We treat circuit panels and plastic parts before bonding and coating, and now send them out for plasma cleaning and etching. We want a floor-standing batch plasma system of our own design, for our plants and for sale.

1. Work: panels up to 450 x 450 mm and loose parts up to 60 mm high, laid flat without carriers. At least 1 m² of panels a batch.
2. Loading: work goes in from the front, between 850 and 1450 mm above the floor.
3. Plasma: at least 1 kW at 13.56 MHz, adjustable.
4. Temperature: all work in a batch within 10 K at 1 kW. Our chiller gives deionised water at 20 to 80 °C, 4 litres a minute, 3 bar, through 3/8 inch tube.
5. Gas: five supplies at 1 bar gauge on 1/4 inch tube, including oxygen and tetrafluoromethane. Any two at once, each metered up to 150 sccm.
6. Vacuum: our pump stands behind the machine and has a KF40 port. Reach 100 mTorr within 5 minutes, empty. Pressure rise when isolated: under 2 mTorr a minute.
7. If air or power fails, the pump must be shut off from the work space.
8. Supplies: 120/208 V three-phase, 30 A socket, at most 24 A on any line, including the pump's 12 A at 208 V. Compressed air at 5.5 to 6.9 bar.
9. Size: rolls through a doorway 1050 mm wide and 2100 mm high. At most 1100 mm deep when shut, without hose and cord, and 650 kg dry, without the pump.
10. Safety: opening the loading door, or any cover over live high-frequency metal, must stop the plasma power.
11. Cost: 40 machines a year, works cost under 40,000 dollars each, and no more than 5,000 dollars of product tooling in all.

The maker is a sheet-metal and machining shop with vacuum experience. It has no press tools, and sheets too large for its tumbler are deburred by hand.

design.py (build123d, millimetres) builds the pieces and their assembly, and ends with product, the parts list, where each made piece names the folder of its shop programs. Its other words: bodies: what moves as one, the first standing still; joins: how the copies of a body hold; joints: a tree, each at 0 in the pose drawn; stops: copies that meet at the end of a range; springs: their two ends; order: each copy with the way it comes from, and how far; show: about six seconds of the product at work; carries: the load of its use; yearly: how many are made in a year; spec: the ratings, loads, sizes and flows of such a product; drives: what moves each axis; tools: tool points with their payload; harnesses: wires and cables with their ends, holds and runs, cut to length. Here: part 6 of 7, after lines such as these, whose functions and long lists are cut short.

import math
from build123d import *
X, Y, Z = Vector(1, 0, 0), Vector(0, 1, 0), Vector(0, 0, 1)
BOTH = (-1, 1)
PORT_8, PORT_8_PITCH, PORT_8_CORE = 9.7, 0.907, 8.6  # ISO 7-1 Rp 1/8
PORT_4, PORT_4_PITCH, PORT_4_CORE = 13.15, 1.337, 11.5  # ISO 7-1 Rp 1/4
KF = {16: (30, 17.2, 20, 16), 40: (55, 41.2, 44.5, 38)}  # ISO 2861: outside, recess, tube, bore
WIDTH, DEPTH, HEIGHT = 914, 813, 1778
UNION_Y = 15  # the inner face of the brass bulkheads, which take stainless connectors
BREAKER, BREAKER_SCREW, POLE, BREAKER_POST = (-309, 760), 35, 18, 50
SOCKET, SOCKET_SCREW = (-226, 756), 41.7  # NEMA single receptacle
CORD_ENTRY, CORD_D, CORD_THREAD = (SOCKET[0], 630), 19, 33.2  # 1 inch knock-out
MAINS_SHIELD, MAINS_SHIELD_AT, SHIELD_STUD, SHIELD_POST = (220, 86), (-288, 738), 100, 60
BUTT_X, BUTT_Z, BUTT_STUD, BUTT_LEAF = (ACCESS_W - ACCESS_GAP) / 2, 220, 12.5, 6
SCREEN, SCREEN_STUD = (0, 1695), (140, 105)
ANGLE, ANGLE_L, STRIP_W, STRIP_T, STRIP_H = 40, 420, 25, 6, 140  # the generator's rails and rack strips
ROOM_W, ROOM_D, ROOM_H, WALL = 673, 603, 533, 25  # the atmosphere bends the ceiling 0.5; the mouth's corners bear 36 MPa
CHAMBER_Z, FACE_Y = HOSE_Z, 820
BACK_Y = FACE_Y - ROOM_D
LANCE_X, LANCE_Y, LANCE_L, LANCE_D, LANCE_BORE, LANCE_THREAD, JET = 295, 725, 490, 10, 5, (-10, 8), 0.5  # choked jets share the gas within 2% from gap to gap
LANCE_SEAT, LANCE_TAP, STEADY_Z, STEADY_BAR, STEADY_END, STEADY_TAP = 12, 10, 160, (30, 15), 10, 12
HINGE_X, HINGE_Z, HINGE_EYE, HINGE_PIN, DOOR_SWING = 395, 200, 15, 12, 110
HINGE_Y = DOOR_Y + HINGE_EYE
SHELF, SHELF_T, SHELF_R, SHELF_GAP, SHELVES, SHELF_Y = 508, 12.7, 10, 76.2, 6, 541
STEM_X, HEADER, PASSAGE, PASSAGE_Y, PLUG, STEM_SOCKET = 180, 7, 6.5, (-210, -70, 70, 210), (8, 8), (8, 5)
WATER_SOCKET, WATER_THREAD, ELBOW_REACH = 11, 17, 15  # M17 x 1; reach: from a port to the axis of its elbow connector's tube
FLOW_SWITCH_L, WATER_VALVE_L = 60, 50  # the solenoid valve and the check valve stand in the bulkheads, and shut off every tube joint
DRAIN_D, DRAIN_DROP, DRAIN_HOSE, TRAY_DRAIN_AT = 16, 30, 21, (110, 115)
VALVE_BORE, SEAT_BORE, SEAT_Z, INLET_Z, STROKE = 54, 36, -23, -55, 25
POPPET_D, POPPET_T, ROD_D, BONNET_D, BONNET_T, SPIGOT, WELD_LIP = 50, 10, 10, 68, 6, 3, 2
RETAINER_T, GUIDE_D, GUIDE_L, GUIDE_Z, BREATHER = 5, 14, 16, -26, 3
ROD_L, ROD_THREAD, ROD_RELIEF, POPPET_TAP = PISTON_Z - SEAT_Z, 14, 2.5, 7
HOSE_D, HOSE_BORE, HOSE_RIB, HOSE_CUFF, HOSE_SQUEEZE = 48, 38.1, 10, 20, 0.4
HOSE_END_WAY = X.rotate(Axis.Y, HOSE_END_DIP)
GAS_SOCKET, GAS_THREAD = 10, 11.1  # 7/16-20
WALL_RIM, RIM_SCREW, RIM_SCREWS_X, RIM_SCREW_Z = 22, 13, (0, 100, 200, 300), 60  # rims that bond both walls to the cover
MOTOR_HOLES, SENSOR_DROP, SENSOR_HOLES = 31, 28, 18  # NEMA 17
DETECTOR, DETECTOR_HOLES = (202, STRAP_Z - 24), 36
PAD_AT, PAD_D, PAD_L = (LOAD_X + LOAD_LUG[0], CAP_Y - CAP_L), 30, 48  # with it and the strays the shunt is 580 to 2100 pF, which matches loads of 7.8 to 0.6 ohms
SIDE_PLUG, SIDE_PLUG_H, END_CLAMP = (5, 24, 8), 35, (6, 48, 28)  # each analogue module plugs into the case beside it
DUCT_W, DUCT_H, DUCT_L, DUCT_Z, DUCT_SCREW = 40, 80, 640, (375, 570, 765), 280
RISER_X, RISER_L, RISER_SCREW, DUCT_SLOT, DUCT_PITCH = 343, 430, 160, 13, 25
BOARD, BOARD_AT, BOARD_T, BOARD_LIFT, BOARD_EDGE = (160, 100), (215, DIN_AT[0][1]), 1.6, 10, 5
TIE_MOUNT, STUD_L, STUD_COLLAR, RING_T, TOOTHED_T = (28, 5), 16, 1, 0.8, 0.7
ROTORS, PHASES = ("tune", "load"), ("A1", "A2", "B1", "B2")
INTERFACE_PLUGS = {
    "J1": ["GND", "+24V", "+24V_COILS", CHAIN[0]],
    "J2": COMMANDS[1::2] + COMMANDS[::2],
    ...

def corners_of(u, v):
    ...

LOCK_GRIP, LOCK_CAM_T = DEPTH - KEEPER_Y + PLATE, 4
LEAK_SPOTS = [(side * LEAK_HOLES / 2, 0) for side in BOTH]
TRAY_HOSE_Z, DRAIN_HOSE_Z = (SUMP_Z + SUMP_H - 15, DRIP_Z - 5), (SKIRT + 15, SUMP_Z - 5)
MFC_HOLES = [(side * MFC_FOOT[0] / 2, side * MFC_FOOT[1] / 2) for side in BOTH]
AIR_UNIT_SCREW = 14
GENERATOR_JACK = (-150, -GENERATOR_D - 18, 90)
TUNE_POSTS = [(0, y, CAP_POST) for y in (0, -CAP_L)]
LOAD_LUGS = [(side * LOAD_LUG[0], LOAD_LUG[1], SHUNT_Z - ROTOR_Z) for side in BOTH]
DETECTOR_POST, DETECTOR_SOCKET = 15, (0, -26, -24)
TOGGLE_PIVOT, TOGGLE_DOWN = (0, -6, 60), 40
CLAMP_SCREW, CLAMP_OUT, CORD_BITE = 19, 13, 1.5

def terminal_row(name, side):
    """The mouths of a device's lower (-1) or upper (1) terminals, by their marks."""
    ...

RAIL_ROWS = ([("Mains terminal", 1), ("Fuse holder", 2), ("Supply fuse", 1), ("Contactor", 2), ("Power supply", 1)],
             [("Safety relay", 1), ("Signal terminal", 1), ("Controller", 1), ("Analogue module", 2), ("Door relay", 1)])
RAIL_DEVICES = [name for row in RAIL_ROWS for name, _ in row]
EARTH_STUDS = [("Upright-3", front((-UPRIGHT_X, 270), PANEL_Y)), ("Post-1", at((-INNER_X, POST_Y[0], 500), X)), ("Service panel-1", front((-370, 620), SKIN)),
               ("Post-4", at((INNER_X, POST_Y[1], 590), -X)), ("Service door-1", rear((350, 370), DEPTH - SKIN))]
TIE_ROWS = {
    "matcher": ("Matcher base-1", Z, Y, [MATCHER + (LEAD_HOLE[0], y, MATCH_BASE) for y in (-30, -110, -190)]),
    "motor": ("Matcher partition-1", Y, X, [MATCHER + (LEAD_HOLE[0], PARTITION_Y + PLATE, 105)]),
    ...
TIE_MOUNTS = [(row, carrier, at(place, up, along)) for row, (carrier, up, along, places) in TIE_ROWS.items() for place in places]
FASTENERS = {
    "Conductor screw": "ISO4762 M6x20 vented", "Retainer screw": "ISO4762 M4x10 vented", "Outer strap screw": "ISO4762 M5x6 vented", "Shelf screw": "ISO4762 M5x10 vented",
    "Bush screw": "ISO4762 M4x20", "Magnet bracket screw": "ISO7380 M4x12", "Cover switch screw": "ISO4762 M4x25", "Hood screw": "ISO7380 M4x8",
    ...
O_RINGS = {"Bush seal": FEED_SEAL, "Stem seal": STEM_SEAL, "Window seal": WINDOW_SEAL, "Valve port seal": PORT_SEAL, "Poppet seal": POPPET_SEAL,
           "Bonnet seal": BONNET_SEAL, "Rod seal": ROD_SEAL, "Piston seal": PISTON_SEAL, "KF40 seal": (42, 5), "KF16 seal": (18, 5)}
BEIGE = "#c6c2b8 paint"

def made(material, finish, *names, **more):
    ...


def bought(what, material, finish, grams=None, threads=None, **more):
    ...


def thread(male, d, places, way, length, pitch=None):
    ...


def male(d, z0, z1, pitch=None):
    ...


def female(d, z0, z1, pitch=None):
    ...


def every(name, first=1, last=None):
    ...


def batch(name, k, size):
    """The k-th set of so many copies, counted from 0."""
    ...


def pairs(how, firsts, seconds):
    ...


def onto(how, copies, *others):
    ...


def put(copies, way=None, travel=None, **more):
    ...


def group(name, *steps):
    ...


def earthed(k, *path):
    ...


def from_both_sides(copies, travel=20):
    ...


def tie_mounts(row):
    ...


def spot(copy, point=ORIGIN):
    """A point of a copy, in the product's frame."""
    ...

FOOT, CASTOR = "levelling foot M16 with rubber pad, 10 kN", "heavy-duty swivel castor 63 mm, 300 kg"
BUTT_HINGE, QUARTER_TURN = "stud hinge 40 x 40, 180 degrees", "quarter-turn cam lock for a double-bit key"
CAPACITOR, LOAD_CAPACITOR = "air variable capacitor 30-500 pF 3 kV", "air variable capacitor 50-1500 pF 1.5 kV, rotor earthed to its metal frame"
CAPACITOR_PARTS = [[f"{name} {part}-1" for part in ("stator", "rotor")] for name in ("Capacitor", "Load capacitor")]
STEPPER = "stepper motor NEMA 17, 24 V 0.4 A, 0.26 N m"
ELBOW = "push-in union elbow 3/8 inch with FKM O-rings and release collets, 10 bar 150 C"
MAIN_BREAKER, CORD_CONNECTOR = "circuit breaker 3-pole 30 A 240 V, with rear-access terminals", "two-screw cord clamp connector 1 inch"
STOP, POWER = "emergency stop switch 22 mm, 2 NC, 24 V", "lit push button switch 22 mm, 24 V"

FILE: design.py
DEVICE_NAMES = {"Mains terminal": ("distribution terminal block, 4 poles, 10 mm2 57 A", "grey", 130), "Fuse holder": ("fuse holder 2-pole with fuses 10 x 38, 20 A", "white", 120),
                "Supply fuse": ("fuse holder with neutral link and fuse 10 x 38, 4 A", "white", 70), "Contactor": ("contactor 3-pole 25 A with mirror contact, coil 24 V 5 W", "dark grey", 480),
                "Safety relay": ("safety relay 24 V, 2 channels", "yellow", 250), "Power supply": ("power supply 120 V to 24 V 180 W", "light grey", 700),
                "Door relay": ("safety relay for a coded magnetic switch, 24 V, 2 channels", "yellow", 220),
                "Controller": ("programmable controller 24 V, 14 inputs, 16 outputs, side bus socket", "dark grey", 550),
                "Analogue module": ("analogue module 24 V, 4 inputs, 2 outputs, fused sensor supplies, side bus plug and socket", "dark grey", 200),
                "Signal terminal": ("distribution terminal block, 2 x 8 ways, 2.5 mm2 24 A", "grey", 70)}
AIR_UNIT_THREADS = thread(False, 4, [(side * AIR_UNIT_SCREW, 0, 0) for side in BOTH], Z, 9)

PIECES = {
    **made("mild steel S235", BEIGE, "Base rail", "Top rail", "Post", "Side rail", "Cross rail", "Upright", "Floor pan", "Corner plate", "Generator rail",
           "Rack strip", "Door keeper", "Lacing bar", "Feeder bar", "Gas tray", "Rail boss", "Front corner plate"),
    **made("steel DC01", BEIGE, "Lower rear panel", "Service panel", "Upper rear panel", "Lower front panel", "Fascia", "Control panel", "Side panel", "Roof", "Service door"),
    **made("galvanised steel DX51D", "zinc steel", "Control plate", "Exhaust hood"),
    **made("aluminium 6061-T6", "aluminium", "Chamber ceiling", "Chamber side", "Chamber back", "Chamber flange", "Chamber lug", "Gauge stub", "Spacer", "Electrode",
           "Passage plug", "Coolant stem", "RF conductor", "Shelf rail", "Chamber door", "Window ring", "Hinge bracket", "Hinge arm", "Latch keeper", "Valve body",
           "Outlet stub", "Valve cylinder", "Spring cap", "Coolant manifold", "Manifold post", "Selector block", "Mixing block", "Matcher base", "Lance steady",
           "Bush ring"),
    **made("aluminium 6061-T6", "aluminium", "Chamber floor", threads=thread(False, LANCE_D, [(side * LANCE_X, LANCE_Y - BACK_Y, WALL) for side in BOTH], -Z, LANCE_SEAT)),
    **made("aluminium 6061-T6", "aluminium", "Gas lance", threads=male(LANCE_D, *LANCE_THREAD)),
    **made("aluminium 6061-T6", "aluminium", "Piston", threads=female(8, 0, ROD_THREAD + 2)),
    **made("aluminium 5052-H32", "aluminium", "Baffle", "Bus bar", "Stem guard", "Air bracket", "Matcher back", "Matcher partition", "Matcher cover",
           "Live strap", "Ground strap", "Guard side", "Thermostat arm", "Magnet bracket"),
    **made("stainless steel 304", "stainless steel", "Window screen", "Hinge pin", "Latch lever", "Hose adapter", "Stem washer", "Valve spring", "Drip tray", "Drip tray end",
           "Drain stub", "Sump", "Sump end", "Overflow pipe"),
    **made("stainless steel 316L", "stainless steel", "Bellows", "Bonnet", "Seal retainer", "Inlet tube", "Link tube", "Long feed pipe", "Short feed pipe",
           "Outlet loop", "Supply pipe", "Return pipe"),
    **made("stainless steel 316L", "stainless steel", "Poppet", threads=male(8, ROD_L + ROD_RELIEF, ROD_L + ROD_THREAD)),
    **made("bronze CuSn12", "bronze", "Hinge bush"),
    **made("copper", "copper", "Match coil", "Coil strap", "Coil lug", "Input strap", "Output strap"),
    **made("PTFE", "white plastic", "Feedthrough bush"),
    **made("ceramic Al2O3", "#f1ede0 plastic", "Shelf standoff"),
    **made("PFA", "white plastic", "Insulating tube"),
    **made("PEEK", "#b9a88c plastic", "Coupling"),
    **made("aluminium 6061-T6", "black paint", "Latch grip"),
    **made("silicone", "#b5442e rubber", "Window cushion"),
    **made("PC", "clear", "Window shield"),
    **made("PC V0", "clear", "Mains shield"),
    **made("FR4", "green plastic", "Match board", "Interface board"),
    **{name: {"bought": standard, **({} if "NYLON" in standard else {"material": "stainless steel 304", "finish": "stainless steel"})} for name, standard in FASTENERS.items()},
    **{name: bought(f"ORING {bore}x{cord}", "rubber FKM", "black rubber") for name, (bore, cord) in O_RINGS.items()},
    # The serrations cut the paint, and so earth each panel on the frame
    **{name: bought("serrated flange button screw M5 x 10", "steel", "zinc steel", threads=male(5, 0, -10))
       for name in ("Rear panel screw", "Front panel screw", "Side panel screw", "Roof screw")},
    "Lock cam screw": bought("serrated flange button screw M6 x 10", "steel", "zinc steel", threads=male(6, 0, -10)),
    "Panel shim": bought("laminated shim washer 5.5 x 14 x 1.5, self-adhesive, peeled to fit", "stainless steel 304", "stainless steel"),
    "Bus spacer": bought("alumina washer 10.5 x 20 x 3", "ceramic Al2O3", "#f1ede0 plastic"),
    "Bus bush": bought("alumina shoulder bush for M6", "ceramic Al2O3", "#f1ede0 plastic"),
    "Latch wave washer": bought("wave spring washer BS 4463 M10, 0.55 thick, 1.35 high when free", "stainless spring steel 301", "stainless steel"),
    "Lug washer": bought("conical spring washer DIN 6796 M6", "stainless spring steel 301", "stainless steel"),
    "Retainer washer": bought("ribbed safety washer 4.3 x 7 x 0.5", "stainless steel 304", "stainless steel"),
    "Door seal": bought("O-ring FKM, 785 bore, cord 7", "rubber FKM", "black rubber"),
    "Foot": bought(FOOT, "steel", "zinc steel", threads=male(16, 28, 100)),
    "Foot pad": bought(FOOT, "rubber NBR", "black rubber"),
    "Castor plate": bought(CASTOR, "steel", "zinc steel"),
    "Castor fork": bought(CASTOR, "steel", "zinc steel"),
    "Castor wheel": bought(CASTOR, "PA6", "dark grey plastic"),
    "Hose bushing": bought("snap bushing for a 2 1/2 inch hole", "PA6", "#d5d6dc plastic"),
    "Air bushing": bought("twin-tube snap bushing for an 11/16 inch hole", "PA6", "white plastic"),
    "Partition bushing": bought("snap bushing for a 5/8 inch hole", "PA6", "black plastic"),
    "Lead bushing": bought("snap bushing for a 3/8 inch hole", "PA6", "black plastic"),
    "Earth washer": bought("toothed lock washer DIN 6797 A 6.4", "spring steel", "zinc steel"),
    "Earth stud": bought("earth weld stud M6 x 16 with collar", "steel", "copper", threads=male(6, STUD_COLLAR, STUD_L)),
    "Tie mount": bought("self-adhesive cable tie mount 28 x 28", "PA6", "white plastic"),
    "Warning label": bought("self-adhesive label 150 x 102", "PVC", "white plastic"),
    "Port label": bought("self-adhesive label 22 x 7", "PVC", "white plastic"),
    "Data label": bought("self-adhesive foil label 46 x 28", "aluminium", "aluminium"),
    "Ramp label": bought("self-adhesive label 150 x 102, printed: tips over, use a ramp over every sill", "PVC", "white plastic"),
    **{name: bought(BUTT_HINGE, "zinc", "black paint", threads=thread(True, 5, [(side * BUTT_STUD, -BUTT_LEAF, z * BUTT_STUD) for z in BOTH], -Y, 10))
       for name, side in (("Fixed hinge leaf", 1), ("Door hinge leaf", -1))},
    "Cam lock housing": bought(QUARTER_TURN, "zinc", "chrome", threads=male(22, 0, -30, 1.5)),
    "Cam lock": bought(QUARTER_TURN, "zinc", "black paint", threads=thread(False, 6, [(0, 0, -LOCK_GRIP - LOCK_CAM_T)], Z, 12)),
    "Lock cam": bought("flat lock tongue 35 long, square 8", "steel", "zinc steel"),
    "Ring nut": bought("panel nut M22 x 1.5", "zinc", "zinc steel", threads=female(22, 0, 5, 1.5)),
    "Window": bought("sight glass 127 x 12", "borosilicate glass 3.3", "clear"),
    "Latch pivot": bought("shoulder screw ISO 7379 10 x 16, M8, with locking patch", "stainless steel 304", "stainless steel", threads=male(8, 0, -13)),
    "Pull handle": bought("bridge handle, holes 132 apart", "PA6-GF30", "black plastic"),
    "Door switch": bought("coded magnetic interlock switch 24 V, 2 channels", "PBT-GF30", "red plastic", 30),
    "Door magnet": bought("coded magnet for an interlock", "PBT-GF30", "red plastic", 20),
    "Cover switch": bought("ball plunger limit switch with lead, 24 V", "PBT-GF30", "black plastic", 25),
    "Stem guide": bought(f"sintered bronze bush {ROD_D} x {GUIDE_D} x {GUIDE_L}", "sintered bronze", "bronze"),
    "Piston guide ring": bought("split piston guide ring 50 x 47 x 4", "PTFE", "#5a4632 plastic", flexible=True),
    "Push fitting": bought("push-in fitting M5 to 1/4 inch tube", "brass", "nickel", threads=male(5, 0, -4)),
    **{f"KF{size} centring ring": bought(f"KF{size} centring ring", "stainless steel 304", "stainless steel") for size in KF},
    **{f"KF{size} {part}": bought(f"KF{size} hinged clamp ring with wing nut", "aluminium", "aluminium") for size in KF for part in ("clamp", "clamp jaw")},
    "Vacuum hose": bought("wire-reinforced PVC vacuum hose, 1 1/2 inch bore", "TPE", "#a8966c plastic", 1300, tube=HOSE_D),
    "Hose clamp": bought("worm-drive hose clip, band 14 wide, 40 to 60", "stainless steel 304", "stainless steel"),
    "Vent valve": bought("solenoid vent valve KF16, normally closed, 24 V 7 W", "stainless steel 304", "stainless steel", 450),
    "Pirani gauge": bought("Pirani gauge KF16, 1 to 2000 mTorr, 24 V 1 W", "stainless steel 304", "dark grey paint", 140),
    "Vacuum switch": bought("vacuum switch KF16, 24 V", "stainless steel 304", "stainless steel", 200),
    "Relief valve": bought("overpressure relief valve KF16, opens at 20 mbar", "stainless steel 304", "stainless steel", 110),
    "Water connector": bought("compression connector 3/8 inch tube to R 1/4", "stainless steel 316", "stainless steel", threads=male(PORT_4, 0, -10, PORT_4_PITCH)),
    "Water elbow": bought(ELBOW, "stainless steel 316", "stainless steel"),
    "Elbow collet": bought(ELBOW, "stainless steel 316", "stainless steel", flexible=True),
    "Flow switch": bought("flow switch R 1/4, 2 l/min, 24 V", "stainless steel 316", "stainless steel", 220,
                          male(PORT_4, 0, -10, PORT_4_PITCH) + female(PORT_4, FLOW_SWITCH_L, FLOW_SWITCH_L - 12, PORT_4_PITCH)),
    "Water valve": bought("solenoid water valve R 1/4, normally closed, 120 C, 24 V 5 W", "stainless steel 316", "stainless steel", 320,
                          male(PORT_4, 0, -10, PORT_4_PITCH) + female(PORT_4, WATER_VALVE_L, WATER_VALVE_L - 12, PORT_4_PITCH)),
    "Check valve": bought("poppet check valve R 1/4 with FKM seat, opens at 0.07 bar, 10 bar 150 C", "stainless steel 316", "stainless steel",
                          threads=male(PORT_4, 0, -10, PORT_4_PITCH) + female(PORT_4, WATER_VALVE_L, WATER_VALVE_L - 12, PORT_4_PITCH)),
    "Elbow connector": bought("compression elbow 3/8 inch tube to R 1/4", "stainless steel 316", "stainless steel", threads=male(PORT_4, 0, -10, PORT_4_PITCH)),
    **{name: bought(f"silicone hose, 15.5 bore, {high - low:.0f} long", "silicone", "clear", tube=DRAIN_HOSE)
       for name, (low, high) in (("Tray hose", TRAY_HOSE_Z), ("Drain hose", DRAIN_HOSE_Z))},
    "Sump washer": bought("heavy washer DIN 7349 M5", "stainless steel 304", "stainless steel"),
    "Thermocouple": bought("thermocouple probe type K, R 1/4", "stainless steel 316", "stainless steel", threads=male(PORT_4, 0, -10, PORT_4_PITCH)),
    "Thermostat": bought("bimetal cut-out switch, opens at 100 C, M4 stud, 24 V", "aluminium", "aluminium", 10, male(4, 0, -6)),
    "Leak switch": bought("drain pan float switch, normally closed, 24 V", "PP", "white plastic", 20, thread(False, 4, LEAK_SPOTS, Z, 10)),
    "Manifold plug": bought("socket pipe plug R 1/4", "stainless steel 316", "stainless steel", threads=male(PORT_4, 0, -10, PORT_4_PITCH)),
    "Water union": bought("bulkhead connector, push-in for 3/8 inch tube to Rp 1/4, FKM ring", "brass", "brass",
                          threads=male(WATER_THREAD, 0, 22, 1) + female(PORT_4, -UNION_Y, 12 - UNION_Y, PORT_4_PITCH)),
    "Water union locknut": bought("bulkhead locknut M17 x 1", "brass", "brass", threads=female(WATER_THREAD, 0, 7, 1)),
    "Gas union": bought("bulkhead connector 1/4 inch tube to Rp 1/8", "brass", "brass",
                        threads=male(GAS_THREAD, 0, 13, 1.27) + female(PORT_8, -UNION_Y, 7.5 - UNION_Y, PORT_8_PITCH)),
    "Gas union locknut": bought("bulkhead locknut 7/16-20", "brass", "brass", threads=female(GAS_THREAD, 0, 5, 1.27)),
    "Gas connector": bought("compression connector 1/4 inch tube to R 1/8", "stainless steel 316", "stainless steel", threads=male(PORT_8, 0, -7, PORT_8_PITCH)),
    "Gallery plug": bought("socket pipe plug R 1/8", "stainless steel 316", "stainless steel", threads=male(PORT_8, 0, -7, PORT_8_PITCH)),
    "Gas solenoid": bought("manifold solenoid valve 2/2 with FKM port seals, normally closed, 24 V 2 W", "stainless steel 316", "black paint", 90),
    "Flow controller": bought("mass flow controller 200 sccm, 24 V 4 W", "stainless steel 316", "stainless steel", 650, thread(False, 4, [(x, y, 0) for x, y in MFC_HOLES], Z, 8)),
    "Air regulator": bought("air filter-regulator with gauge, 10 bar", "aluminium", "light grey paint", 250, AIR_UNIT_THREADS),
    "Pilot valve": bought("pilot solenoid valve 3/2, normally closed, 24 V 2 W", "aluminium", "black paint", 80, AIR_UNIT_THREADS),
    "Generator": bought("RF generator 13.56 MHz 1250 W output, 208 V, air-cooled, 19 inch 3U", "aluminium", "light grey paint", 22000,
                        thread(True, 15.88, [GENERATOR_JACK], Y, 12, 1.058)),
    "Coax plug": bought("N plug for RG-393", "brass", "nickel", threads=female(15.88, -9, 0, 1.058)),
    "Cabinet fan": bought("fan 140 x 38, 24 V 20 W", "PBT-GF30", "black plastic", 450),
    "Matcher fan": bought("fan 80 x 25, 24 V 2 W", "PBT-GF30", "black plastic", 85),
    "Capacitor stator": bought(CAPACITOR, "aluminium", "aluminium", 620, thread(False, 4, TUNE_POSTS, -Z, 10)),
    "Capacitor rotor": bought(CAPACITOR, "aluminium", "aluminium", 140),
    "Load capacitor stator": bought(LOAD_CAPACITOR, "aluminium", "aluminium", 680, thread(False, 4, LOAD_LUGS, -Z, 10)),
    "Load capacitor rotor": bought(LOAD_CAPACITOR, "aluminium", "aluminium", 180),
    "Padding capacitor": bought("ceramic RF barrel capacitor 500 pF 7.5 kV", "steatite", "white plastic", 90, male(4, 0, -8) + female(4, PAD_L, PAD_L - 10)),
    "Stepper case": bought(STEPPER, "steel", "black paint", 270, thread(False, 3, [(x, y, 0) for x, y in corners_of(MOTOR_HOLES / 2, MOTOR_HOLES / 2)], -Z, 6)),
    "Stepper shaft": bought(STEPPER, "steel", "steel", 10),
    "Limit sensor": bought("slotted optical sensor 5 V", "PC", "black plastic", 3),
    "RF detector": bought("RF phase and magnitude detector with N jack", "aluminium", "nickel", 150, male(15.88, 8, 20, 1.058)
                          + thread(False, 4, [(side * DETECTOR_HOLES / 2, 0, 0) for side in BOTH], -Z, 9) + thread(False, 4, [(0, 24, -DETECTOR_POST)], -Y, 10)),
    "Breaker": bought(MAIN_BREAKER, "PA6", "#e4e5ea plastic", 350),
    "Breaker toggle": bought(MAIN_BREAKER, "PA6", "#30343c plastic", 10),
    "Breaker rail": bought("top-hat rail 35 x 7.5, 136 long", "steel", "zinc steel"),
    "Device rail": bought("top-hat rail 35 x 7.5, 420 long", "steel", "zinc steel"),
    "Breaker post": bought("hexagon spacer M5 x 50", "steel", "zinc steel", threads=female(5, 0, 12) + female(5, BREAKER_POST, BREAKER_POST - 12)),
    "Shield post": bought("hexagon spacer M5 x 60", "steel", "zinc steel", threads=female(5, 0, 12) + female(5, SHIELD_POST, SHIELD_POST - 12)),
    **{name: bought("weld stud M5 x 10 with collar", "steel", "copper", threads=male(5, STUD_COLLAR, 10)) for name in ("Shield stud", "Sump stud")},
    "Entry terminal": bought("push-in supply terminal block with side entry, 10 mm2 57 A, for a 35 mm rail", "PA6", "grey plastic", 20),
    "Mains plug": bought("locking mains plug NEMA L21-30P, 120/208 V 30 A", "PA6", "black plastic", 230),
    "Pump socket": bought("single receptacle NEMA 6-20R, 250 V 20 A", "PA6", "#efe6c4 plastic", 70, thread(False, 4, [(0, side * SOCKET_SCREW, 0) for side in BOTH], -Z, 3)),
    "Cord clamp": bought(CORD_CONNECTOR, "zinc", "#74767a paint", threads=male(CORD_THREAD, 0, -12, 2.209)
                         + thread(False, 4, [(side * CLAMP_SCREW, -2, CLAMP_OUT) for side in BOTH], -Y, 4)),
    "Cord strap": bought(CORD_CONNECTOR, "zinc", "zinc steel"),
    "Cord clamp locknut": bought("conduit locknut 1 inch", "steel", "zinc steel", threads=female(CORD_THREAD, 0, 4, 2.209)),
    **{name: bought(f"slotted wiring duct {DUCT_W} x {DUCT_H}, {length} long", "PVC", "grey plastic") for name, length in (("Duct", DUCT_L), ("Riser duct", RISER_L))},
    **{name: bought(f"snap-on duct lid 40, {length} long", "PVC", "grey plastic") for name, length in (("Duct lid", DUCT_L), ("Riser duct lid", RISER_L))},
    **{name: bought(what + ", for a 35 mm rail", "PA6", colour + " plastic", grams) for name, (what, colour, grams) in DEVICE_NAMES.items()},
    "End clamp": bought("snap-on end clamp for a 35 mm rail", "PA6", "grey plastic"),
    "Earth bar": bought("earth bar, 8 ways", "brass", "brass"),
    "Board standoff": bought("hexagon spacer M3 x 10, male-female", "brass", "nickel", threads=male(3, 0, -6) + female(3, BOARD_LIFT, BOARD_LIFT - 7)),
    "Touch screen": bought("colour touch screen 12 inch, 24 V 20 W", "PC", "black plastic", 2100, thread(True, 4, [(x, y, 0) for x, y in corners_of(*SCREEN_STUD)], -Z, 10)),
    "Stop button": bought(STOP, "PA6", "yellow plastic", 50, male(22, 0, -16, 1.5)),
    "Stop button head": bought(STOP, "PA6", "red plastic", 15),
    "Power button": bought(POWER, "PA6", "black plastic", 40, male(22, 0, -16, 1.5)),
    "Power button head": bought(POWER, "PC", "green plastic", 5),
}

CHAMBER_PLATES = ["Chamber floor-1", "Chamber ceiling-1", *every("Chamber side")]
JOINS = [
    # Frame: MIG fillets; the floor pan is stitched
    *onto("weld", every("Side rail", 1, 2), *every("Base rail"), "Cross rail-1"),
    *onto("weld", every("Side rail", 5, 6), *every("Top rail"), "Cross rail-5"),
    *onto("weld", every("Post", 1, 2), "Base rail-1", "Top rail-1", "Cross rail-2"),
    *onto("weld", every("Post", 3, 4), "Base rail-2", "Top rail-2", "Cross rail-4"),
    *pairs("weld", every("Post"), every("Side rail", 3, 4) * 2),
    *pairs("weld", every("Upright"), every("Side rail", 3, 4) * 2),
    *onto("weld", every("Side rail", 3, 4), "Cross rail-3"),
    *pairs("weld", every("Rail boss"), sorted(every("Cross rail", 3, 4) * 2)),  # dressed flush on top
    *pairs("weld", every("Corner plate") + every("Front corner plate"), every("Side rail", 1, 2) * 2),
    *pairs("weld", every("Corner plate") + every("Front corner plate"), sorted(every("Base rail") * 2)),
    *onto("weld", [*every("Base rail"), *every("Side rail", 1, 2), *every("Upright"), *every("Generator rail"), *every("Rack strip")], "Floor pan-1"),
    ["Door keeper-1", "Post-3", "weld"],
    *onto("weld", every("Lacing bar"), "Side rail-4", "Side rail-6"),
    *pairs("weld", every("Feeder bar") * 2, every("Upright")),
    *pairs("weld", every("Earth stud"), [carrier for carrier, _ in EARTH_STUDS]),
    *onto("weld", every("Shield stud") + every("Sump stud"), "Service panel-1"),
    # Chamber: TIG, continuous inside and stitched outside
    *onto("weld", every("Chamber side"), "Chamber floor-1", "Chamber ceiling-1"),
    *onto("weld", CHAMBER_PLATES, "Chamber back-1", "Chamber flange-1"),
    *onto("weld", every("Chamber lug"), "Chamber floor-1"),
    *onto("weld", every("Gauge stub"), "Chamber ceiling-1"),
    *[join for k in range(SHELVES) for join in onto("weld", batch("Coolant stem", k, 2) + batch("Passage plug", k, len(PASSAGE_Y)), f"Electrode-{k + 1}")],
    ["Outlet stub-1", "Valve body-1", "weld"],
    *onto("weld", [*every("Drip tray end"), "Drain stub-1"], "Drip tray-1"),
    *onto("weld", [*every("Sump end"), "Overflow pipe-1"], "Sump-1"),
    *pairs("press", ["Drain stub-1", "Overflow pipe-1"], ["Tray hose-1", "Drain hose-1"]),  # the hoses are stretched over the pipes
    ["Bellows-1", "Bonnet-1", "weld"],  # by laser, as on the poppet
    ["Stem guide-1", "Bonnet-1", "press"],
    ["Piston guide ring-1", "Piston-1", "snap"],
    *pairs("press", every("Hinge bush"), every("Hinge arm") * 2),
    ["Latch stop pin-1", "Chamber door-1", "press"],
    *onto("solder", ["Match coil-1"], "Coil strap-1", "Coil lug-1"),  # silver braze, by torch
    *pairs("press", every("Rim nut"), ["Matcher back-1"] * 6 + ["Matcher partition-1"] * 6),
    # Clamped vacuum joints
    *onto("clamp", ["KF40 clamp-1"], "Outlet stub-1", "Hose adapter-1"),
    *pairs("clamp", every("KF16 clamp") * 2, [*every("Gauge stub"), "Vent valve-1", "Pirani gauge-1", "Vacuum switch-1", "Relief valve-1"]),
    *onto("clamp", every("Hose clamp"), "Vacuum hose-1"),
    *onto("press", every("Hose adapter"), "Vacuum hose-1"),  # the hose is stretched over barbs
    ["Door seal-1", "Chamber door-1", "snap"],  # behind the dovetail's lips
    # The elbows' collets grip stem and tube, and leave nothing on the stem when they are released
    *pairs("clamp", every("Elbow collet"), every("Coolant stem")[-2::-2] + every("Coolant stem")[1::2] + every("Insulating tube")),
    # Compression fittings, all stainless: their nuts swage ferrules on the tubes, and can be undone
    *pairs("crimp", every("Water connector", 1, 12), every("Insulating tube")),
    *pairs("crimp", every("Water connector", 13) + every("Elbow connector"), ["Return pipe-1", "Supply pipe-1"] * 2),
    *pairs("crimp", every("Gas connector"), [*every("Inlet tube"), *every("Link tube"), *every("Outlet loop"), *["Long feed pipe-1", "Short feed pipe-1"] * 2, *every("Inlet tube")]),
    *pairs("crimp", every("Flow controller") * 2, every("Link tube") + every("Outlet loop")),
    # Clipped and stuck on
    *onto("snap", ["Hose bushing-1", "Air bushing-1"], "Upper rear panel-1"),
    ["Partition bushing-1", "Matcher partition-1", "snap"],
    *pairs("snap", every("Lead bushing"), ["Guard side-1", "Exhaust hood-1"]),
    *pairs("glue", every("Panel shim"), [f"Post-{1 + (x > 0) + 2 * (y > DEPTH / 2)}" for x, y, _ in map(spot, every("Panel shim"))]),
    *pairs("glue", every("Tie mount"), [carrier for _, carrier, _ in TIE_MOUNTS]),
    *onto("snap", ["Breaker-1", *every("Entry terminal")], "Breaker rail-1"),
    *[join for rail, row in zip(every("Device rail"), RAIL_ROWS) for name, _ in row for join in onto("snap", every(name), rail)],
    *onto("snap", every("End clamp"), "Device rail-2"),
    *pairs("snap", every("Duct lid") + every("Riser duct lid"), every("Duct") + every("Riser duct")),
    *onto("glue", ["Warning label-1", *every("Port label")], "Service panel-1"),
    *onto("glue", ["Data label-1", "Ramp label-1"], "Upper rear panel-1"),
]

BODIES = {
    "frame": ["Base rail-1"],
    "door": ["Chamber door-1", "Door seal-1", "Window seal-1", "Window-1", "Window cushion-1", "Window shield-1", "Window screen-1", "Window ring-1", *every("Window screw"),
             *every("Hinge arm"), *every("Hinge bush"), *every("Hinge arm screw"), "Latch shim-1", "Latch wave washer-1", "Latch pivot-1", "Latch stop pin-1",
             "Pull handle-1", *every("Handle screw"), "Door magnet-1", *every("Switch screw", 5, 6), *every("Magnet nut", 1, 2),
             "Magnet bracket-1", *every("Magnet bracket screw")],
    "latch": ["Latch lever-1", "Latch grip-1", "Grip screw-1"],
    "poppet": ["Poppet-1", "Poppet seal-1", "Seal retainer-1", "Retainer washer-1", "Retainer screw-1", "Piston-1", "Piston seal-1", "Piston guide ring-1"],
    **{f"{name} rotor": [CAPACITOR_PARTS[k - 1][1], f"Coupling-{k}", f"Stepper shaft-{k}", f"Coupling set screw-{k}", f"Coupling set screw-{k + 2}"] for k, name in enumerate(ROTORS, 1)},
    "service door": ["Service door-1", *every("Door hinge leaf"), *every("Hinge leaf nut", 5), "Cam lock housing-1", "Ring nut-1", "Door magnet-2",
                     *every("Switch screw", 7), *every("Magnet nut", 3), "Earth stud-5", "Earth washer-5", "Earth nut-5"],
    "cam lock": ["Cam lock-1", "Lock cam-1", "Lock cam screw-1"],
    "breaker toggle": ["Breaker toggle-1"],
    "stop button": ["Stop button head-1"],
    "power button": ["Power button head-1"],
    **{f"castor {part} {k}": [f"Castor {part}-{k}"] for k in range(1, 5) for part in ("fork", "wheel")},
}

JOINTS = [
    {"name": "door", "type": "hinge", "on": "frame", "moves": "door", "at": [HINGE_X, HINGE_Y, CHAMBER_Z], "axis": [0, 0, -1], "range": [0, DOOR_SWING],
     "after": {"latch": 90}, "holds_by": "hand"},
    {"name": "latch", "type": "hinge", "on": "door", "moves": "latch", "at": spot("Latch lever-1"), "axis": [0, -1, 0], "range": [0, 90],
     "holds_by": ["Latch wave washer-1", "Latch lever-1"]},
    {"name": "isolation valve", "type": "slide", "on": "frame", "moves": "poppet", "at": spot("Bonnet-1"), "axis": [0, 0, 1], "range": [0, STROKE]},
    *[{"name": name, "type": "hinge", "on": "frame", "moves": f"{name} rotor", "at": spot(CAPACITOR_PARTS[k - 1][1]), "axis": [0, 1, 0], "range": [-90, 90]}
      for k, name in enumerate(ROTORS, 1)],
    {"name": "service door", "type": "hinge", "on": "frame", "moves": "service door", "at": spot("Fixed hinge leaf-1"), "axis": [0, 0, -1], "range": [0, 180],
     "after": {"cam lock": 90}, "holds_by": "hand"},
    {"name": "cam lock", "type": "hinge", "on": "service door", "moves": "cam lock", "at": spot("Cam lock-1"), "axis": [0, -1, 0], "range": [0, 90],
     "holds_by": ["Cam lock housing-1", "Cam lock-1"]},
    {"name": "breaker", "type": "hinge", "on": "frame", "moves": "breaker toggle", "at": spot("Breaker toggle-1"), "axis": [-1, 0, 0], "range": [0, 2 * TOGGLE_DOWN],
     "holds_by": ["Breaker-1", "Breaker toggle-1"]},
    # Both buttons have springs of their own; the stop button stays in until it is pulled
    {"name": "stop button", "type": "slide", "on": "frame", "moves": "stop button", "at": spot("Stop button-1"), "axis": [0, -1, 0], "range": [0, 4]},
    {"name": "power button", "type": "slide", "on": "frame", "moves": "power button", "at": spot("Power button-1"), "axis": [0, -1, 0], "range": [0, 3]},
    *[{"name": f"castor swivel {k}", "type": "hinge", "on": "frame", "moves": f"castor fork {k}", "at": spot(f"Castor fork-{k}"), "axis": [0, 0, 1]} for k in range(1, 5)],
    *[{"name": f"castor wheel {k}", "type": "hinge", "on": f"castor fork {k}", "moves": f"castor wheel {k}", "at": spot(f"Castor wheel-{k}"), "axis": [1, 0, 0]} for k in range(1, 5)],
]

OUT_FRONT, OUT_REAR = [0, 700, 0], [0, -200, 0]


def shelf_rail_steps(k):
    inward, name = X * -BOTH[k % 2], f"shelf rail {k + 1}"
    return [group(name, put(f"Shelf rail-{k + 1}"), put(batch("Shelf standoff", k, SHELVES), -inward, 100)),
            put("@" + name, Y, 650), put(batch("Shelf rail screw", k, 2), path=[list(inward * 90), OUT_FRONT])]


def rim_steps(name, wall, outward):
    *top, left, right = batch(name, wall, len(RIM_SCREWS_X) + 2)
    return [put(copies, way * outward, 15) for copies, way in ((top, Z), (left, -X), (right, X))]

ORDER = [
    # Frame
    put(every("Base rail")),
    put(every("Side rail", 1, 2), Z, 60), put("Cross rail-1", Z, 60), put(every("Corner plate") + every("Front corner plate"), -Z, 30),
    put(every("Post"), Z, 60), put("Floor pan-1", Z, 1700),
    put(every("Generator rail") + every("Rack strip"), Z, 1700), put("Door keeper-1", Y, 40),
    *from_both_sides(every("Side rail", 3, 4), 60),
    put(every("Upright"), Z, 1700), put(every("Cross rail", 2, 4), Z, 1050), put(every("Rail boss"), Z, 60),
    put(every("Top rail"), Z, 60), put(every("Side rail", 5, 6), Z, 60), put("Cross rail-5", Z, 60),
    put(every("Feeder bar"), -Y, 600), put(["Lacing bar-1", "Earth stud-2"], X, 60), put("Earth stud-4", path=[[-30, 0, 0], OUT_FRONT]), put("Earth stud-1", Y, 40),
    *[put([f"Castor {part}-{k}" for part in ("plate", "fork", "wheel")], -Z, 40) for k in range(1, 5)],
    put(every("Castor screw"), -Z, 100),
    *[put([shim for shim in every("Panel shim") if side * spot(shim)[0] > 0], X * side, 20) for side in BOTH],
    *[step for k in range(1, 5) for step in (group(f"foot {k}", put([f"Foot-{k}", f"Foot pad-{k}"]), put(f"Foot locknut-{k}", Z, 60)), put(f"@foot {k}", -Z, 130))],
    group("drip tray", put("Drip tray-1"), put([*every("Drip tray end"), "Drain stub-1"], Z, 70)),
    put(every("Spacer", 5) + tie_mounts("coax rail"), Y, 20), put("@drip tray", Z, 100), put(every("Drip tray screw"), Y, 40),
    # Chamber
    group("ceiling", put("Chamber ceiling-1"), put(every("Gauge stub"), Z, 40)),
    group("chamber", put("Chamber floor-1"), put(every("Chamber side"), Z, 40), put("@ceiling", Z, 40), put("Chamber back-1", -Y, 40),
          put("Chamber flange-1", Y, 40), *[put(every("Chamber lug")[k::2], X * side, 80) for k, side in enumerate(BOTH)]),
    put("@chamber", Y, 700),
    put(every("Chamber washer"), Z, 20), put(every("Chamber bolt"), Z, 100),
    *[put(copies, path=[[0, 0, -80], OUT_FRONT]) for copies in (every("Gas connector", 12, 13), "Earth washer-6", "Earth screw-1")],
    put(every("Spacer", 1, 4), Y, 650), put("Baffle-1", Y, 650), put(every("Baffle screw"), Y, 650),
    put("Bush seal-13", Z, 20), put("Feedthrough bush-13", Z, 50), put("Bush ring-13", Z, 30), put(every("Bush screw", 37), Z, 30),
    put("RF conductor-1", path=[[0, 0, -90], OUT_FRONT]), *[put(every(name)[-1], Z, 40) for name in ("Stem seal", "Stem washer", "Stem nut")],
    *shelf_rail_steps(0), *shelf_rail_steps(1),
    group("bus", put("Bus bar-1"), put(every("Bus bush") + every("Live strap"), X, 20), put(every("Bus spacer"), -X, 20),
          put(every("Outer strap screw", 1, 6), path=[[20, 0, 0], OUT_FRONT])),
    put("@bus", path=[[0, 0, -2], [15, 0, 0], OUT_FRONT]), put(every("Bus screw"), path=[[40, 0, 0], OUT_FRONT]),
    put("Conductor screw-1", path=[[0, 0, -25], OUT_FRONT]),
    put(every("Ground strap"), path=[[-15, 0, 0], OUT_FRONT]), put(every("Outer strap screw", 7), path=[[-20, 0, 0], OUT_FRONT]),
    *shelf_rail_steps(2), *shelf_rail_steps(3),
    *[step for k in (1, 2) for step in (group(f"lance {k}", put(f"Gas lance-{k}"), put(f"Lance plug-{k}", Z, 20), put(f"Lance locknut-{k}", -Z, 20)),
                                        put(f"@lance {k}", path=[[0, 0, 15], OUT_FRONT]))],
    put(every("Lance steady"), path=[[0, 0, 80], OUT_FRONT]), put(every("Steady screw") + every("Steady set screw"), Y, 200),
    *[step for k in range(SHELVES) for step in (
        group(f"electrode {k + 1}", put(f"Electrode-{k + 1}"), put(batch("Passage plug", k, len(PASSAGE_Y)), X, 20), put(batch("Coolant stem", k, 2), -Y, 20)),
        put(f"@electrode {k + 1}", Y, 700))],
    # Each bush finds its place on its stem before its ring is screwed down
    put(every("Bush seal", 1, 12), -Y, 220), put(every("Feedthrough bush", 1, 12), -Y, 220), put(every("Bush ring", 1, 12), -Y, 220), put(every("Bush screw", 1, 36), -Y, 220),
    put(every("Stem seal", 1, 12), -Y, 200), put([*every("Stem washer")[:-1], "Thermostat arm-1"], -Y, 200), put([*every("Stem nut", 1, 12), "Thermostat-1"], -Y, 200),
    *[put(batch("Shelf screw", k, 6), path=[[20 * side, 0, 0], [0, 0, 10], OUT_FRONT]) for k, side in enumerate(BOTH)],
    # Gas tray
    group("selector", put("Selector block-1"), put(every("Gas connector", 1, 5), -Y, 20), put(every("Gas connector", 6, 7), Y, 20), put(every("Inlet tube"), -Y, 30),
          put(every("Link tube"), Y, 30)),
    group("mixer", put("Mixing block-1"), put(every("Gas connector", 8, 9), Y, 20), put(every("Gas connector", 10, 11), Z, 20)),
    group("gas tray", put("Gas tray-1"), put("@selector", Z, 40), put("@mixer", Z, 40), put(every("Block screw"), -Z, 80),
          put(every("Gallery plug", 1, 2), X, 50), put(every("Gallery plug", 3), -X, 50), put(every("Gas solenoid"), Z, 100), put(every("Solenoid screw"), Z, 100),
          put(["Long feed pipe-1", "Short feed pipe-1"], Z, 100),
          # Each flow controller goes in, and comes out for calibration, with both blocks and their pipes in place
          put(every("Flow controller"), path=[[0, 17, 0], [0, 0, 160]]), put(every("Outlet loop"), path=[[0, 17, 0], [0, 0, 50]]), put(every("Flow controller screw"), -Z, 80)),
    put("@gas tray", path=[[0, 0, -50], [0, -800, 0]]), put(every("Tray screw"), -X, 30),
    # Coolant manifolds
    put(every("Guard side") + tie_mounts("coax"), -Y, 200), put("Lead bushing-1", -X, 20), put(every("Manifold post"), -Y, 60),
    *[step for k, side in enumerate(BOTH) for step in (
        group(f"manifold {k + 1}", put(f"Coolant manifold-{k + 1}"),
              *[put(batch(name, k, SHELVES), X * -side, 30) for name in ("Water connector", "Insulating tube")],
              *[put(list(parts), X * -side, 30) for parts in zip(batch("Water elbow", k, SHELVES), batch("Elbow collet", k, SHELVES), batch("Elbow collet", k + 2, SHELVES))],
              *[put("Flow switch-1", Z, 20)] * (side < 0), put(["Thermocouple-1", "Manifold plug-3"][k], X * side, 40),
              put(f"Manifold plug-{k + 1}", -Z, 20), put(f"Water connector-{13 + k}", Z, 20)),
        put(f"@manifold {k + 1}", -Y, 220))],
    put(every("Manifold screw"), -Y, 200),
    # Isolation valve
    group("valve insert", put("Bonnet-1"), put("Bellows-1", -Z, 40), put("Stem guide-1", -Z, 70), put("Poppet-1", -Z, 110), put("Poppet seal-1", -Z, 10),
          put("Seal retainer-1", -Z, 10), put("Retainer washer-1", -Z, 10), put("Retainer screw-1", -Z, 20)),
    group("piston", put("Piston-1"), put("Piston seal-1", -Z, 30), put("Piston guide ring-1", Z, 30)),
    # The piston goes on with thread-locking compound while the poppet is held by its rim, so that no torque passes the bellows
    group("actuator", put("@valve insert"), put("Rod seal-1", Z, 50), put("Valve cylinder-1", Z, 50), put("@piston", Z, 50)),
    # The cap is pressed down with 160 N until its screws bite
    group("valve", put("Valve body-1"), put("Outlet stub-1", -Y, 20), put("Bonnet seal-1", Z, 10), put("@actuator", Z, 80),
          put("Valve spring-1", Z, 40), put("Spring cap-1", Z, 100), put(every("Cylinder screw"), Z, 130),
          put("Push fitting-1", X, 30), put("Valve port seal-1", Y, 10)),
    put("@valve", -Y, 200), put(every("Valve bolt"), -Y, 200),
    put("KF40 centring ring-1", -Y, 100), put("KF40 seal-1", -Y, 100), put("Hose adapter-1", -Y, 100), put("KF40 clamp jaw-1", path=[[0, 0, -45], OUT_REAR]),
    put("KF40 clamp-1", path=[[0, 0, 45], OUT_REAR]),
    # Instruments and air set
    put(every("KF16 centring ring"), Z, 20), put(every("KF16 seal"), Z, 20), put(["Vent valve-1", "Pirani gauge-1", "Vacuum switch-1", "Relief valve-1"], Z, 20),
    *[step for name, side in (("KF16 clamp jaw", 1), ("KF16 clamp", -1)) for step in (
        put(every(name, 1, 3), path=[[25 * side, 0, 0], [0, 100, 0], [0, 0, 450]]), put(f"{name}-4", path=[[25 * side, 0, 0], [0, 0, 450]]))],
    group("air set", put("Air bracket-1"), put(["Air regulator-1", "Pilot valve-1"], -Y, 20), put(every("Air unit screw"), Y, 50)),
    put("@air set", Z, 20), put(every("Air bracket screw"), Z, 30),
    # Matcher
    group("matcher drive", put("Matcher partition-1"), *rim_steps("Rim nut", 1, -1), put(["Partition bushing-1", *tie_mounts("motor")], Y, 40),
          *[put([f"Stepper case-{k}", f"Stepper shaft-{k}"], Y, 60) for k in (1, 2)], put(every("Stepper screw"), -Y, 40),
          put(every("Coupling"), -Y, 30), put(every("Coupling set screw", 3), path=[[0, 0, 30], [0, -100, 0]]), put(every("Limit sensor"), -Z, 50), put(every("Sensor screw"), -Y, 100)),
    group("matcher input", put("Matcher back-1"), *rim_steps("Rim nut", 0, -1),
          put(["RF detector-1", "Matcher fan-1"], Y, 50), put(every("Detector screw") + every("Matcher fan screw"), -Y, 60),
          put(every("Matcher fan nut"), Y, 20)),
    group("matcher", put("Matcher base-1"), put(tie_mounts("matcher"), Z, 20), put("@matcher drive", Z, 20), put(every("Matcher wall screw", 4), Z, 160),
          *[put(parts, -Y, 260) for parts in CAPACITOR_PARTS], put(every("Capacitor screw") + every("Coupling set screw", 1, 2), Z, 160),
          put("@matcher input", -Y, 50), put(every("Matcher wall screw", 1, 3), path=[[0, 0, 15], [0, 30, 0], [0, 0, 150]]),
          put("Padding capacitor-1", Z, 160), put(["Input strap-1", "Output strap-1"], Z, 160), put(every("Strap screw", 1, 5), Z, 160),
          put(every("Board standoff", 1, 6), Z, 160), put("Match board-1", Z, 160), put(every("Board screw", 1, 6), Z, 160)),
    put("@matcher", path=[[0, 0, 45], OUT_FRONT]), put(every("Matcher bolt"), Z, 160),
    group("coil", put("Match coil-1"), put("Coil strap-1", Z, 20), put("Coil lug-1", -Z, 20)),
    put("@coil", Z, 140), put("Strap screw-6", Z, 60), put("Lug washer-1", Z, 130), put("Lug screw-1", Z, 130),
    put("Matcher cover-1", path=[[0, 0, 160], OUT_FRONT]), *from_both_sides(every("Matcher cover screw"), 15),
    *rim_steps("Rim screw", 0, 1), *rim_steps("Rim screw", 1, 1), put("Cover switch-3", Z, 160), put(every("Cover switch screw", 5), Z, 160),
    # Cable tie mounts
    *[put(tie_mounts(row), up, 20) for row, (_, up, _, _) in TIE_ROWS.items() if row not in ("matcher", "motor", "tails", "sump", "ceiling front", "under chamber", "coax", "coax rail")],
    put(tie_mounts("ceiling front"), path=[[0, 0, 60], OUT_FRONT]), put(tie_mounts("under chamber"), path=[[0, 0, -80], OUT_FRONT]),
    # Generator and controls
    put("Generator-1", Y, 560), put(every("Rack screw"), Y, 100),
    put("Coax plug-1", -Y, 300), put("Coax plug-2", path=[[0, -30, 0], [0, 0, 100], OUT_REAR]),
    group("control plate", put("Control plate-1"), put(every("Device rail") + every("Duct") + every("Riser duct") + every("Board standoff", 7) + ["Earth bar-1"], Y, 20),
          put(every("Device rail screw") + every("Duct screw") + every("Earth bar screw"), Y, 80),
          *[put(copy, path=[[SIDE_PLUG[0] + 2, 0, 0], [0, 130, 0]]) if name == "Analogue module" else put(copy, Y, 130) for name in RAIL_DEVICES for copy in every(name)],
          put(every("End clamp"), Y, 130), put("Interface board-1", Y, 130), put(every("Board screw", 7), Y, 130)),
    put("@control plate", path=[[0, 15, 0], [900, 0, 0]]), put(every("Control plate screw"), Y, 260),
    put(every("Door switch"), Y, 50), put(every("Switch screw", 1, 4), Y, 50),
    group("breaker", put("Breaker rail-1"), put(every("Breaker post"), -Y, 20), put(every("Breaker screw", 3), Y, 20), put(["Breaker-1", "Breaker toggle-1"], -Y, 60),
          *[put(copy, -Y, 60) for copy in every("Entry terminal")]),
    group("sump", put("Sump-1"), put([*every("Sump end"), "Overflow pipe-1"], Z, 110), put("Leak switch-1", Z, 80), put(every("Leak switch screw"), Y, 20)),
    group("service panel", put("Service panel-1"), put(["Earth stud-3", *every("Shield stud"), *every("Sump stud")], Y, 60),
          put([*every("Shield post"), *every("Gas union"), *every("Water union")], Y, 60),
          put([*every("Gas union locknut"), *every("Water union locknut"), *every("Port label"), "Warning label-1"], -Y, 40), put(["Cord clamp-1", "Cord strap-1"], -Y, 40),
          put([*every("Gas connector", 14), "Water valve-1", "Check valve-1", "Cord clamp locknut-1", "Pump socket-1", *tie_mounts("tails"), *tie_mounts("sump")], Y, 60),
          put(every("Elbow connector"), Y, 30), put("@sump", Y, 100), *[put(every(name), path=[[0, 80, 0], [0, 0, 250]]) for name in ("Sump washer", "Sump nut")],
          put(every("Cord clamp screw"), Z, 30), put("@breaker", Y, 80), put(every("Breaker screw", 1, 2) + every("Socket screw"), -Y, 40)),
    put("@service panel", -Y, 160), *from_both_sides(every("Rear panel screw", 5, 8)), put("Mains plug-1", -Y, 50),
    put("Mains shield-1", path=[[0, 45, 0], [0, 0, -300], OUT_REAR]), put(every("Shield screw"), Y, 30),
    # The water pipes drop into their connectors
    put("Return pipe-1", path=[[0, 0, 20], [-18, 0, 0], [0, 0, 200], OUT_REAR]), put("Supply pipe-1", path=[[0, 0, 120], OUT_REAR]),
    put(every("Cover switch", 1, 2), -Y, 200), put(every("Cover switch screw", 1, 4), -Y, 200), put(["Tray hose-1", "Drain hose-1"], in_place="threaded"),
    # Front
    put("Fascia-1", Y, 80), *from_both_sides(every("Front panel screw", 7, 10)),
    group("control panel", put("Control panel-1"), put("Touch screen-1", Y, 60), *[put([f"{name} button-1", f"{name} button head-1"], Y, 80) for name in ("Stop", "Power")],
          put(every("Screen nut") + every("Ring nut", 2), -Y, 60)),
    put("@control panel", Y, 80), *from_both_sides(every("Front panel screw", 11)),
    *earthed(1, [0, 30, 0], [60, 0, 0], OUT_FRONT), *earthed(2, [30, 0, 0]), *earthed(3, [0, 100, 0], [-200, 0, 0]),
    put(every("Duct lid") + every("Riser duct lid"), Y, 260),
    group("service door", put("Service door-1"), put("Earth stud-5", -Y, 60)),
    group("lower front", put("Lower front panel-1"), *[put([f"Fixed hinge leaf-{k}", f"Door hinge leaf-{k}"], Y, 30) for k in (1, 2)], put("@service door", -Y, 60),
          put(every("Hinge leaf nut"), -Y, 60), put(["Cam lock housing-1", "Cam lock-1"], Y, 60), put(["Ring nut-1", "Door magnet-2"], -Y, 60),
          put(every("Switch screw", 7), Y, 50), put(every("Magnet nut", 3), -Y, 60)),
    put("@lower front", Y, 80), *from_both_sides(every("Front panel screw", 1, 6)),
    *[put(copy, path=[[0, -60, 0], [-150, 0, 0]]) for copy in ("Lock cam-1", "Lock cam screw-1")],
    *earthed(4, [-30, 0, 0], [0, -70, 0], [200, 0, 0]), *earthed(5, [0, -110, 0], [200, 0, 0]),
    # Chamber door
    put(every("Hinge bracket"), Y, 40), put(every("Hinge bracket screw"), Y, 90),
    *[group(f"hinge arm {k}", put(f"Hinge arm-{k}"), put(f"Hinge bush-{k}", Z, 30), put(f"Hinge bush-{k + 2}", -Z, 30)) for k in (1, 2)],
    group("door", put("Chamber door-1"), put("Door seal-1", -Y, 20), put("Latch stop pin-1", Y, 20),
          *[put(every(name), Y, 40) for name in ("Window seal", "Window", "Window cushion", "Window shield", "Window screen", "Window ring", "Window screw")],
          put("@hinge arm 1", Y, 40), put("@hinge arm 2", Y, 40),
          *[put(every(name), Y, 100) for name in ("Hinge arm screw", "Latch shim", "Latch lever", "Latch wave washer", "Latch pivot", "Latch grip", "Grip screw",
                                                  "Pull handle", "Handle screw")],
          put("Magnet bracket-1", -X, 40), put(every("Magnet bracket screw"), -X, 60),
          put("Door magnet-1", -Y, 40), put(every("Switch screw", 5, 6), Y, 40), put(every("Magnet nut", 1, 2), -Y, 40)),
    put("@door", Y, 100), put(every("Hinge pin"), Z, 100), put(every("Hinge set screw"), X, 70), put("Latch keeper-1", -X, 90), put(every("Keeper screw"), Y, 130),
    # The fan's cable is threaded through the loose hood, and plugged
    put("Cabinet fan-1", Z, 30), put(every("Cabinet fan screw"), Z, 50), group("hood", put("Exhaust hood-1"), put("Lead bushing-2", X, 20)),
    put("@hood", -Y, 300), put(every("Hood screw"), Z, 20),
    # Guards, once the coolant circuit has held its test pressure and the cut-out is wired
    put(every("Stem guard"), -Y, 200), put(every("Guard screw"), -Y, 200),
    # Rear, hose, sides and roof
    put("Hose clamp-1", -Y, 100),
    put("Lower rear panel-1", -Y, 80), *from_both_sides(every("Rear panel screw", 1, 4)),
    group("upper rear", put("Upper rear panel-1"), put(["Hose bushing-1", "Air bushing-1", "Data label-1", "Ramp label-1"], -Y, 20)),
    put("@upper rear", -Y, 80), *from_both_sides(every("Rear panel screw", 9)),
    put("Vacuum hose-1", -Y, 110), put("Hose clamp-2", HOSE_END_WAY, 50), put("Hose adapter-2", HOSE_END_WAY, 50),
    *from_both_sides(every("Side panel"), 40), *from_both_sides(every("Side panel screw")),
    put("Roof-1", Z, 20), put(every("Roof screw"), Z, 20),
]


# Supplies and loads
#   120/208 V three-phase, 30 A: plug, cord, breaker, feeder, distribution block
#     generator, 208 V 11 A, by fuses and contactor 1; pump socket, 208 V 12 A, by fuses and contactor 2; 24 V supply, 120 V 1.3 A, by its fuse
#   24 V, 5.4 of 7.5 A, its return earthed and every load switched on the other side: controller, analogue modules, both safety relays, interface board
#     interface board, fused: touch screen, cabinet fan
#     interface board, through the safety relay: interlock chain, match board (both steppers, their limit sensors, detector, fan), and
#       while the sump is dry: water valve, pump contactor
#       through the door relay: pilot valve, vent valve
#         and with the sump dry and the service door, both stem guards and the matcher cover shut: generator contactor
#         and with flow, thermostat and vacuum switch made as well: eleven gas solenoids, the generator's interlock loop, its RF-on input
#     analogue modules, on the controller's side bus: both flow controllers, gauge, thermocouple, the generator's set point and meters
#   The stop button drops the safety relay, and the power button resets it.
#   The chamber door's switch drops the door relay on two channels; it resets only if the generator's contactor has opened.
#   At 24 V, single wires stay on the control plate; what leaves it runs in jacketed cable, or in a braid to the gas selector.
#   Air, 5.5 to 6.9 bar: regulator, pilot valve, isolation valve. Nitrogen, 1 bar: vent valve.

STANDS_OUT = {"ferrule": 5, "screw": 2, "ring M6": 11, "spade 4.8": 12, "D-sub 9": 34, "D-sub 25": 34, "RJ45": 22, "Micro-Fit 2x2": 8, "pluggable 5.08 2": 10, "pluggable 3.81 2": 10}
COLOURS = {"L1": "black", "L2": "red", "L3": "orange", "N": "white", "PE": "green-yellow", "GND": "white", "+24V": "blue", "+5V": "red"}
CORE_COLOURS = ("brown", "violet", "yellow", "grey", "pink")
CONTROL_CABLES = {2: (0.25, 3.8), 3: (0.14, 3.4), 4: (0.25, 4.3), 10: (0.14, 5.3), 16: (0.14, 6.1)}  # LiYY, by its cores: mm2, diameter
BOARD_PLUG_H, DUCT_TURN, SLACK = 18, 33, 1.008
SUPPLY_AMPS = {"L1": 11, "L2": 20, "L3": 13, "N": 1.3, "PE": 0}


def listed(point):
    return [round(value, 2) + 0.0 for value in Vector(point)]


def pin_pairs(plug, pins, marks):
    """Pins in the first row of one of the interface board's plugs, each with the one opposite: net, pin, and the mark at the far end."""
    nets = INTERFACE_PLUGS[plug]
    return [(nets[k - 1], k, mark) for k, mark in zip((pin + row for pin in pins for row in (0, len(nets) // 2)), marks)]


class Harness(dict):
    """Ends and holds are named as they are added; a run's free lengths are measured along its way."""

    def __init__(self, name, after):
        super().__init__(name=name, after=after, ends={}, holds={}, runs=[], wires=[], cables=[])
        self.places, self.ways, self.on_plate = {}, {}, []

    def end(self, name, copy, by, point, out, **more):
        """point: of the copy, or of the product if the end is on none."""
        place = spot(copy, point) if copy else listed(point)
        self["ends"][name] = {**({"on": copy} if copy else {}), "by": by, "at": place, "along" if by == "strip" else "out": listed(out), **more}
        self.places[name], self.ways[name] = Vector(place) + Vector(out) * STANDS_OUT.get(by, 0), Vector(out)
        return name

    def plug(self, name, board, ref, point, out, **more):
        """point: where the wires leave the housing."""
        self["ends"][name] = {"board": board, "ref": ref, **more}
        self.places[name], self.ways[name] = Vector(spot(board, point)), out
        return name

    def terminals(self, name, copy, marks):
        """Ferrules in one row of a device on a rail."""
        kind = copy.rpartition("-")[0]
        side = 1 if marks[0] in terminal_row(kind, 1) else -1
        mouths = {mark: terminal_row(kind, side)[mark] for mark in marks}
        self.end(name, copy, "ferrule", sum(mouths.values(), Vector()) / len(marks), Z * side, row=listed(X), pins={mark: spot(copy, mouth) for mark, mouth in mouths.items()})
        self.on_plate += [(name, side)] * (kind in RAIL_DEVICES)
        return name

    def hold(self, name, place, along, **more):
        self["holds"][name] = {**more, "at": listed(place), "along": listed(along)}
        self.places[name], self.ways[name] = Vector(place), along
        return name

    def ties(self, row, across):
        """Ties on a row of mounts, round a bundle of that size."""
        return [self.hold(f"{row} tie {k}", spot(mount, (0, 0, TIE_MOUNT[1] + across / 2)), TIE_ROWS[row][2], tie=mount) for k, mount in enumerate(tie_mounts(row), 1)]

    def laced(self, bar, along, stations, across):
        return [self.hold(f"{bar} tie {k}", spot(bar, X * -(STRIP_T + across / 2) + along * station), along, tie=bar) for k, station in enumerate(stations, 1)]

    def free_length(self, a, points, b):
        points = [self.places[a], *map(Vector, points), self.places[b]]
        first, last = (self.ways[name] * (-1 if name in self["holds"] and self.ways[name].dot(near - self.places[name]) < 0 else 1)
                       for name, near in ((a, points[1]), (b, points[-2])))
        return round(SLACK * Edge.make_spline(points, tangents=[first, -last]).length)

    def run(self, *way, **more):
        """Ends and holds, with points between them, and a length where the bundle hangs looser than its way asks."""
        via, points, length = [way[0]], [], None
        for step in way[1:]:
            if isinstance(step, str):
                via += [length or self.free_length(via[-1], points, step), *map(listed, points), step]
                points, length = [], None
            elif isinstance(step, int):
                length = step
            else:
                points.append(step)
        self["runs"].append({"via": via, **more})

    def wires(self, size, amps, a, b, *ways, colour=None):
        """ways: net, pin at a, pin at b."""
        for (net, first, second), other in zip(ways, CORE_COLOURS * 4):
            self["wires"].append([net, f"{a}.{first}", f"{b}.{second}", f"{size} {colour or COLOURS.get(net.split('_')[0], other)}", amps])

    def cable(self, kind, d, a, b, *cores, amps=0.01):
        """A few cores are coloured; many are black and numbered."""
        colours = CORE_COLOURS if len(cores) <= len(CORE_COLOURS) else ["black"] * len(cores)
        self["cables"].append({"kind": kind, "d": d, "from": a, "to": b,
                               **({"cores": [[net, str(first), str(second), colour, amps] for (net, first, second), colour in zip(cores, colours)]} if cores else {})})

    def control_cable(self, amps, a, b, *cores):
        mm2, d = CONTROL_CABLES[len(cores)]
        self.cable(f"{len(cores)}x{mm2} grey control cable", d, a, b, *cores, amps=amps)

    def field_cable(self, amps, plug, pins, end, marks="1234"):
        self.control_cable(amps, plug, end, *pin_pairs(plug, pins, marks))

    def lay_in_ducts(self, side, y):
        """Leads each end on the control plate through the nearest slot of its duct, and on to the riser at that side. Gives the riser's two mouths."""
        forks = [self.hold(f"riser {k}", (side * RISER_X, y, z), Z) for k, z in enumerate(DUCT_Z, 1)]
        self.run(*forks, **{"in": f"Riser duct-{1 + (side > 0)}"})
        for duct, fork, z in zip(every("Duct"), forks, DUCT_Z):
            taps = sorted((((self.places[name].X // DUCT_PITCH + 0.5) * DUCT_PITCH, way, name) for name, way in self.on_plate if 0 < (z - self.places[name].Z) * way < 100),
                          reverse=side > 0)
            trunk = [fork]
            for x, way, name in taps:
                turn, before = Vector(x + side * DUCT_TURN, y, z + 7 * way), self.places[trunk[-1]]
                if side * (before.X - turn.X) > (1 if trunk[1:] else 2 * DUCT_TURN):
                    trunk += [round((turn - before).length), self.hold(f"{name} fork", turn, X)]
                self.run(trunk[-1], (x, y, z - way * DUCT_W / 2), name, **({"cover": "ties"} if name == taps[-1][2] else {}))
            self.run(*trunk, **{"in": duct})
        return forks[0], forks[-1]
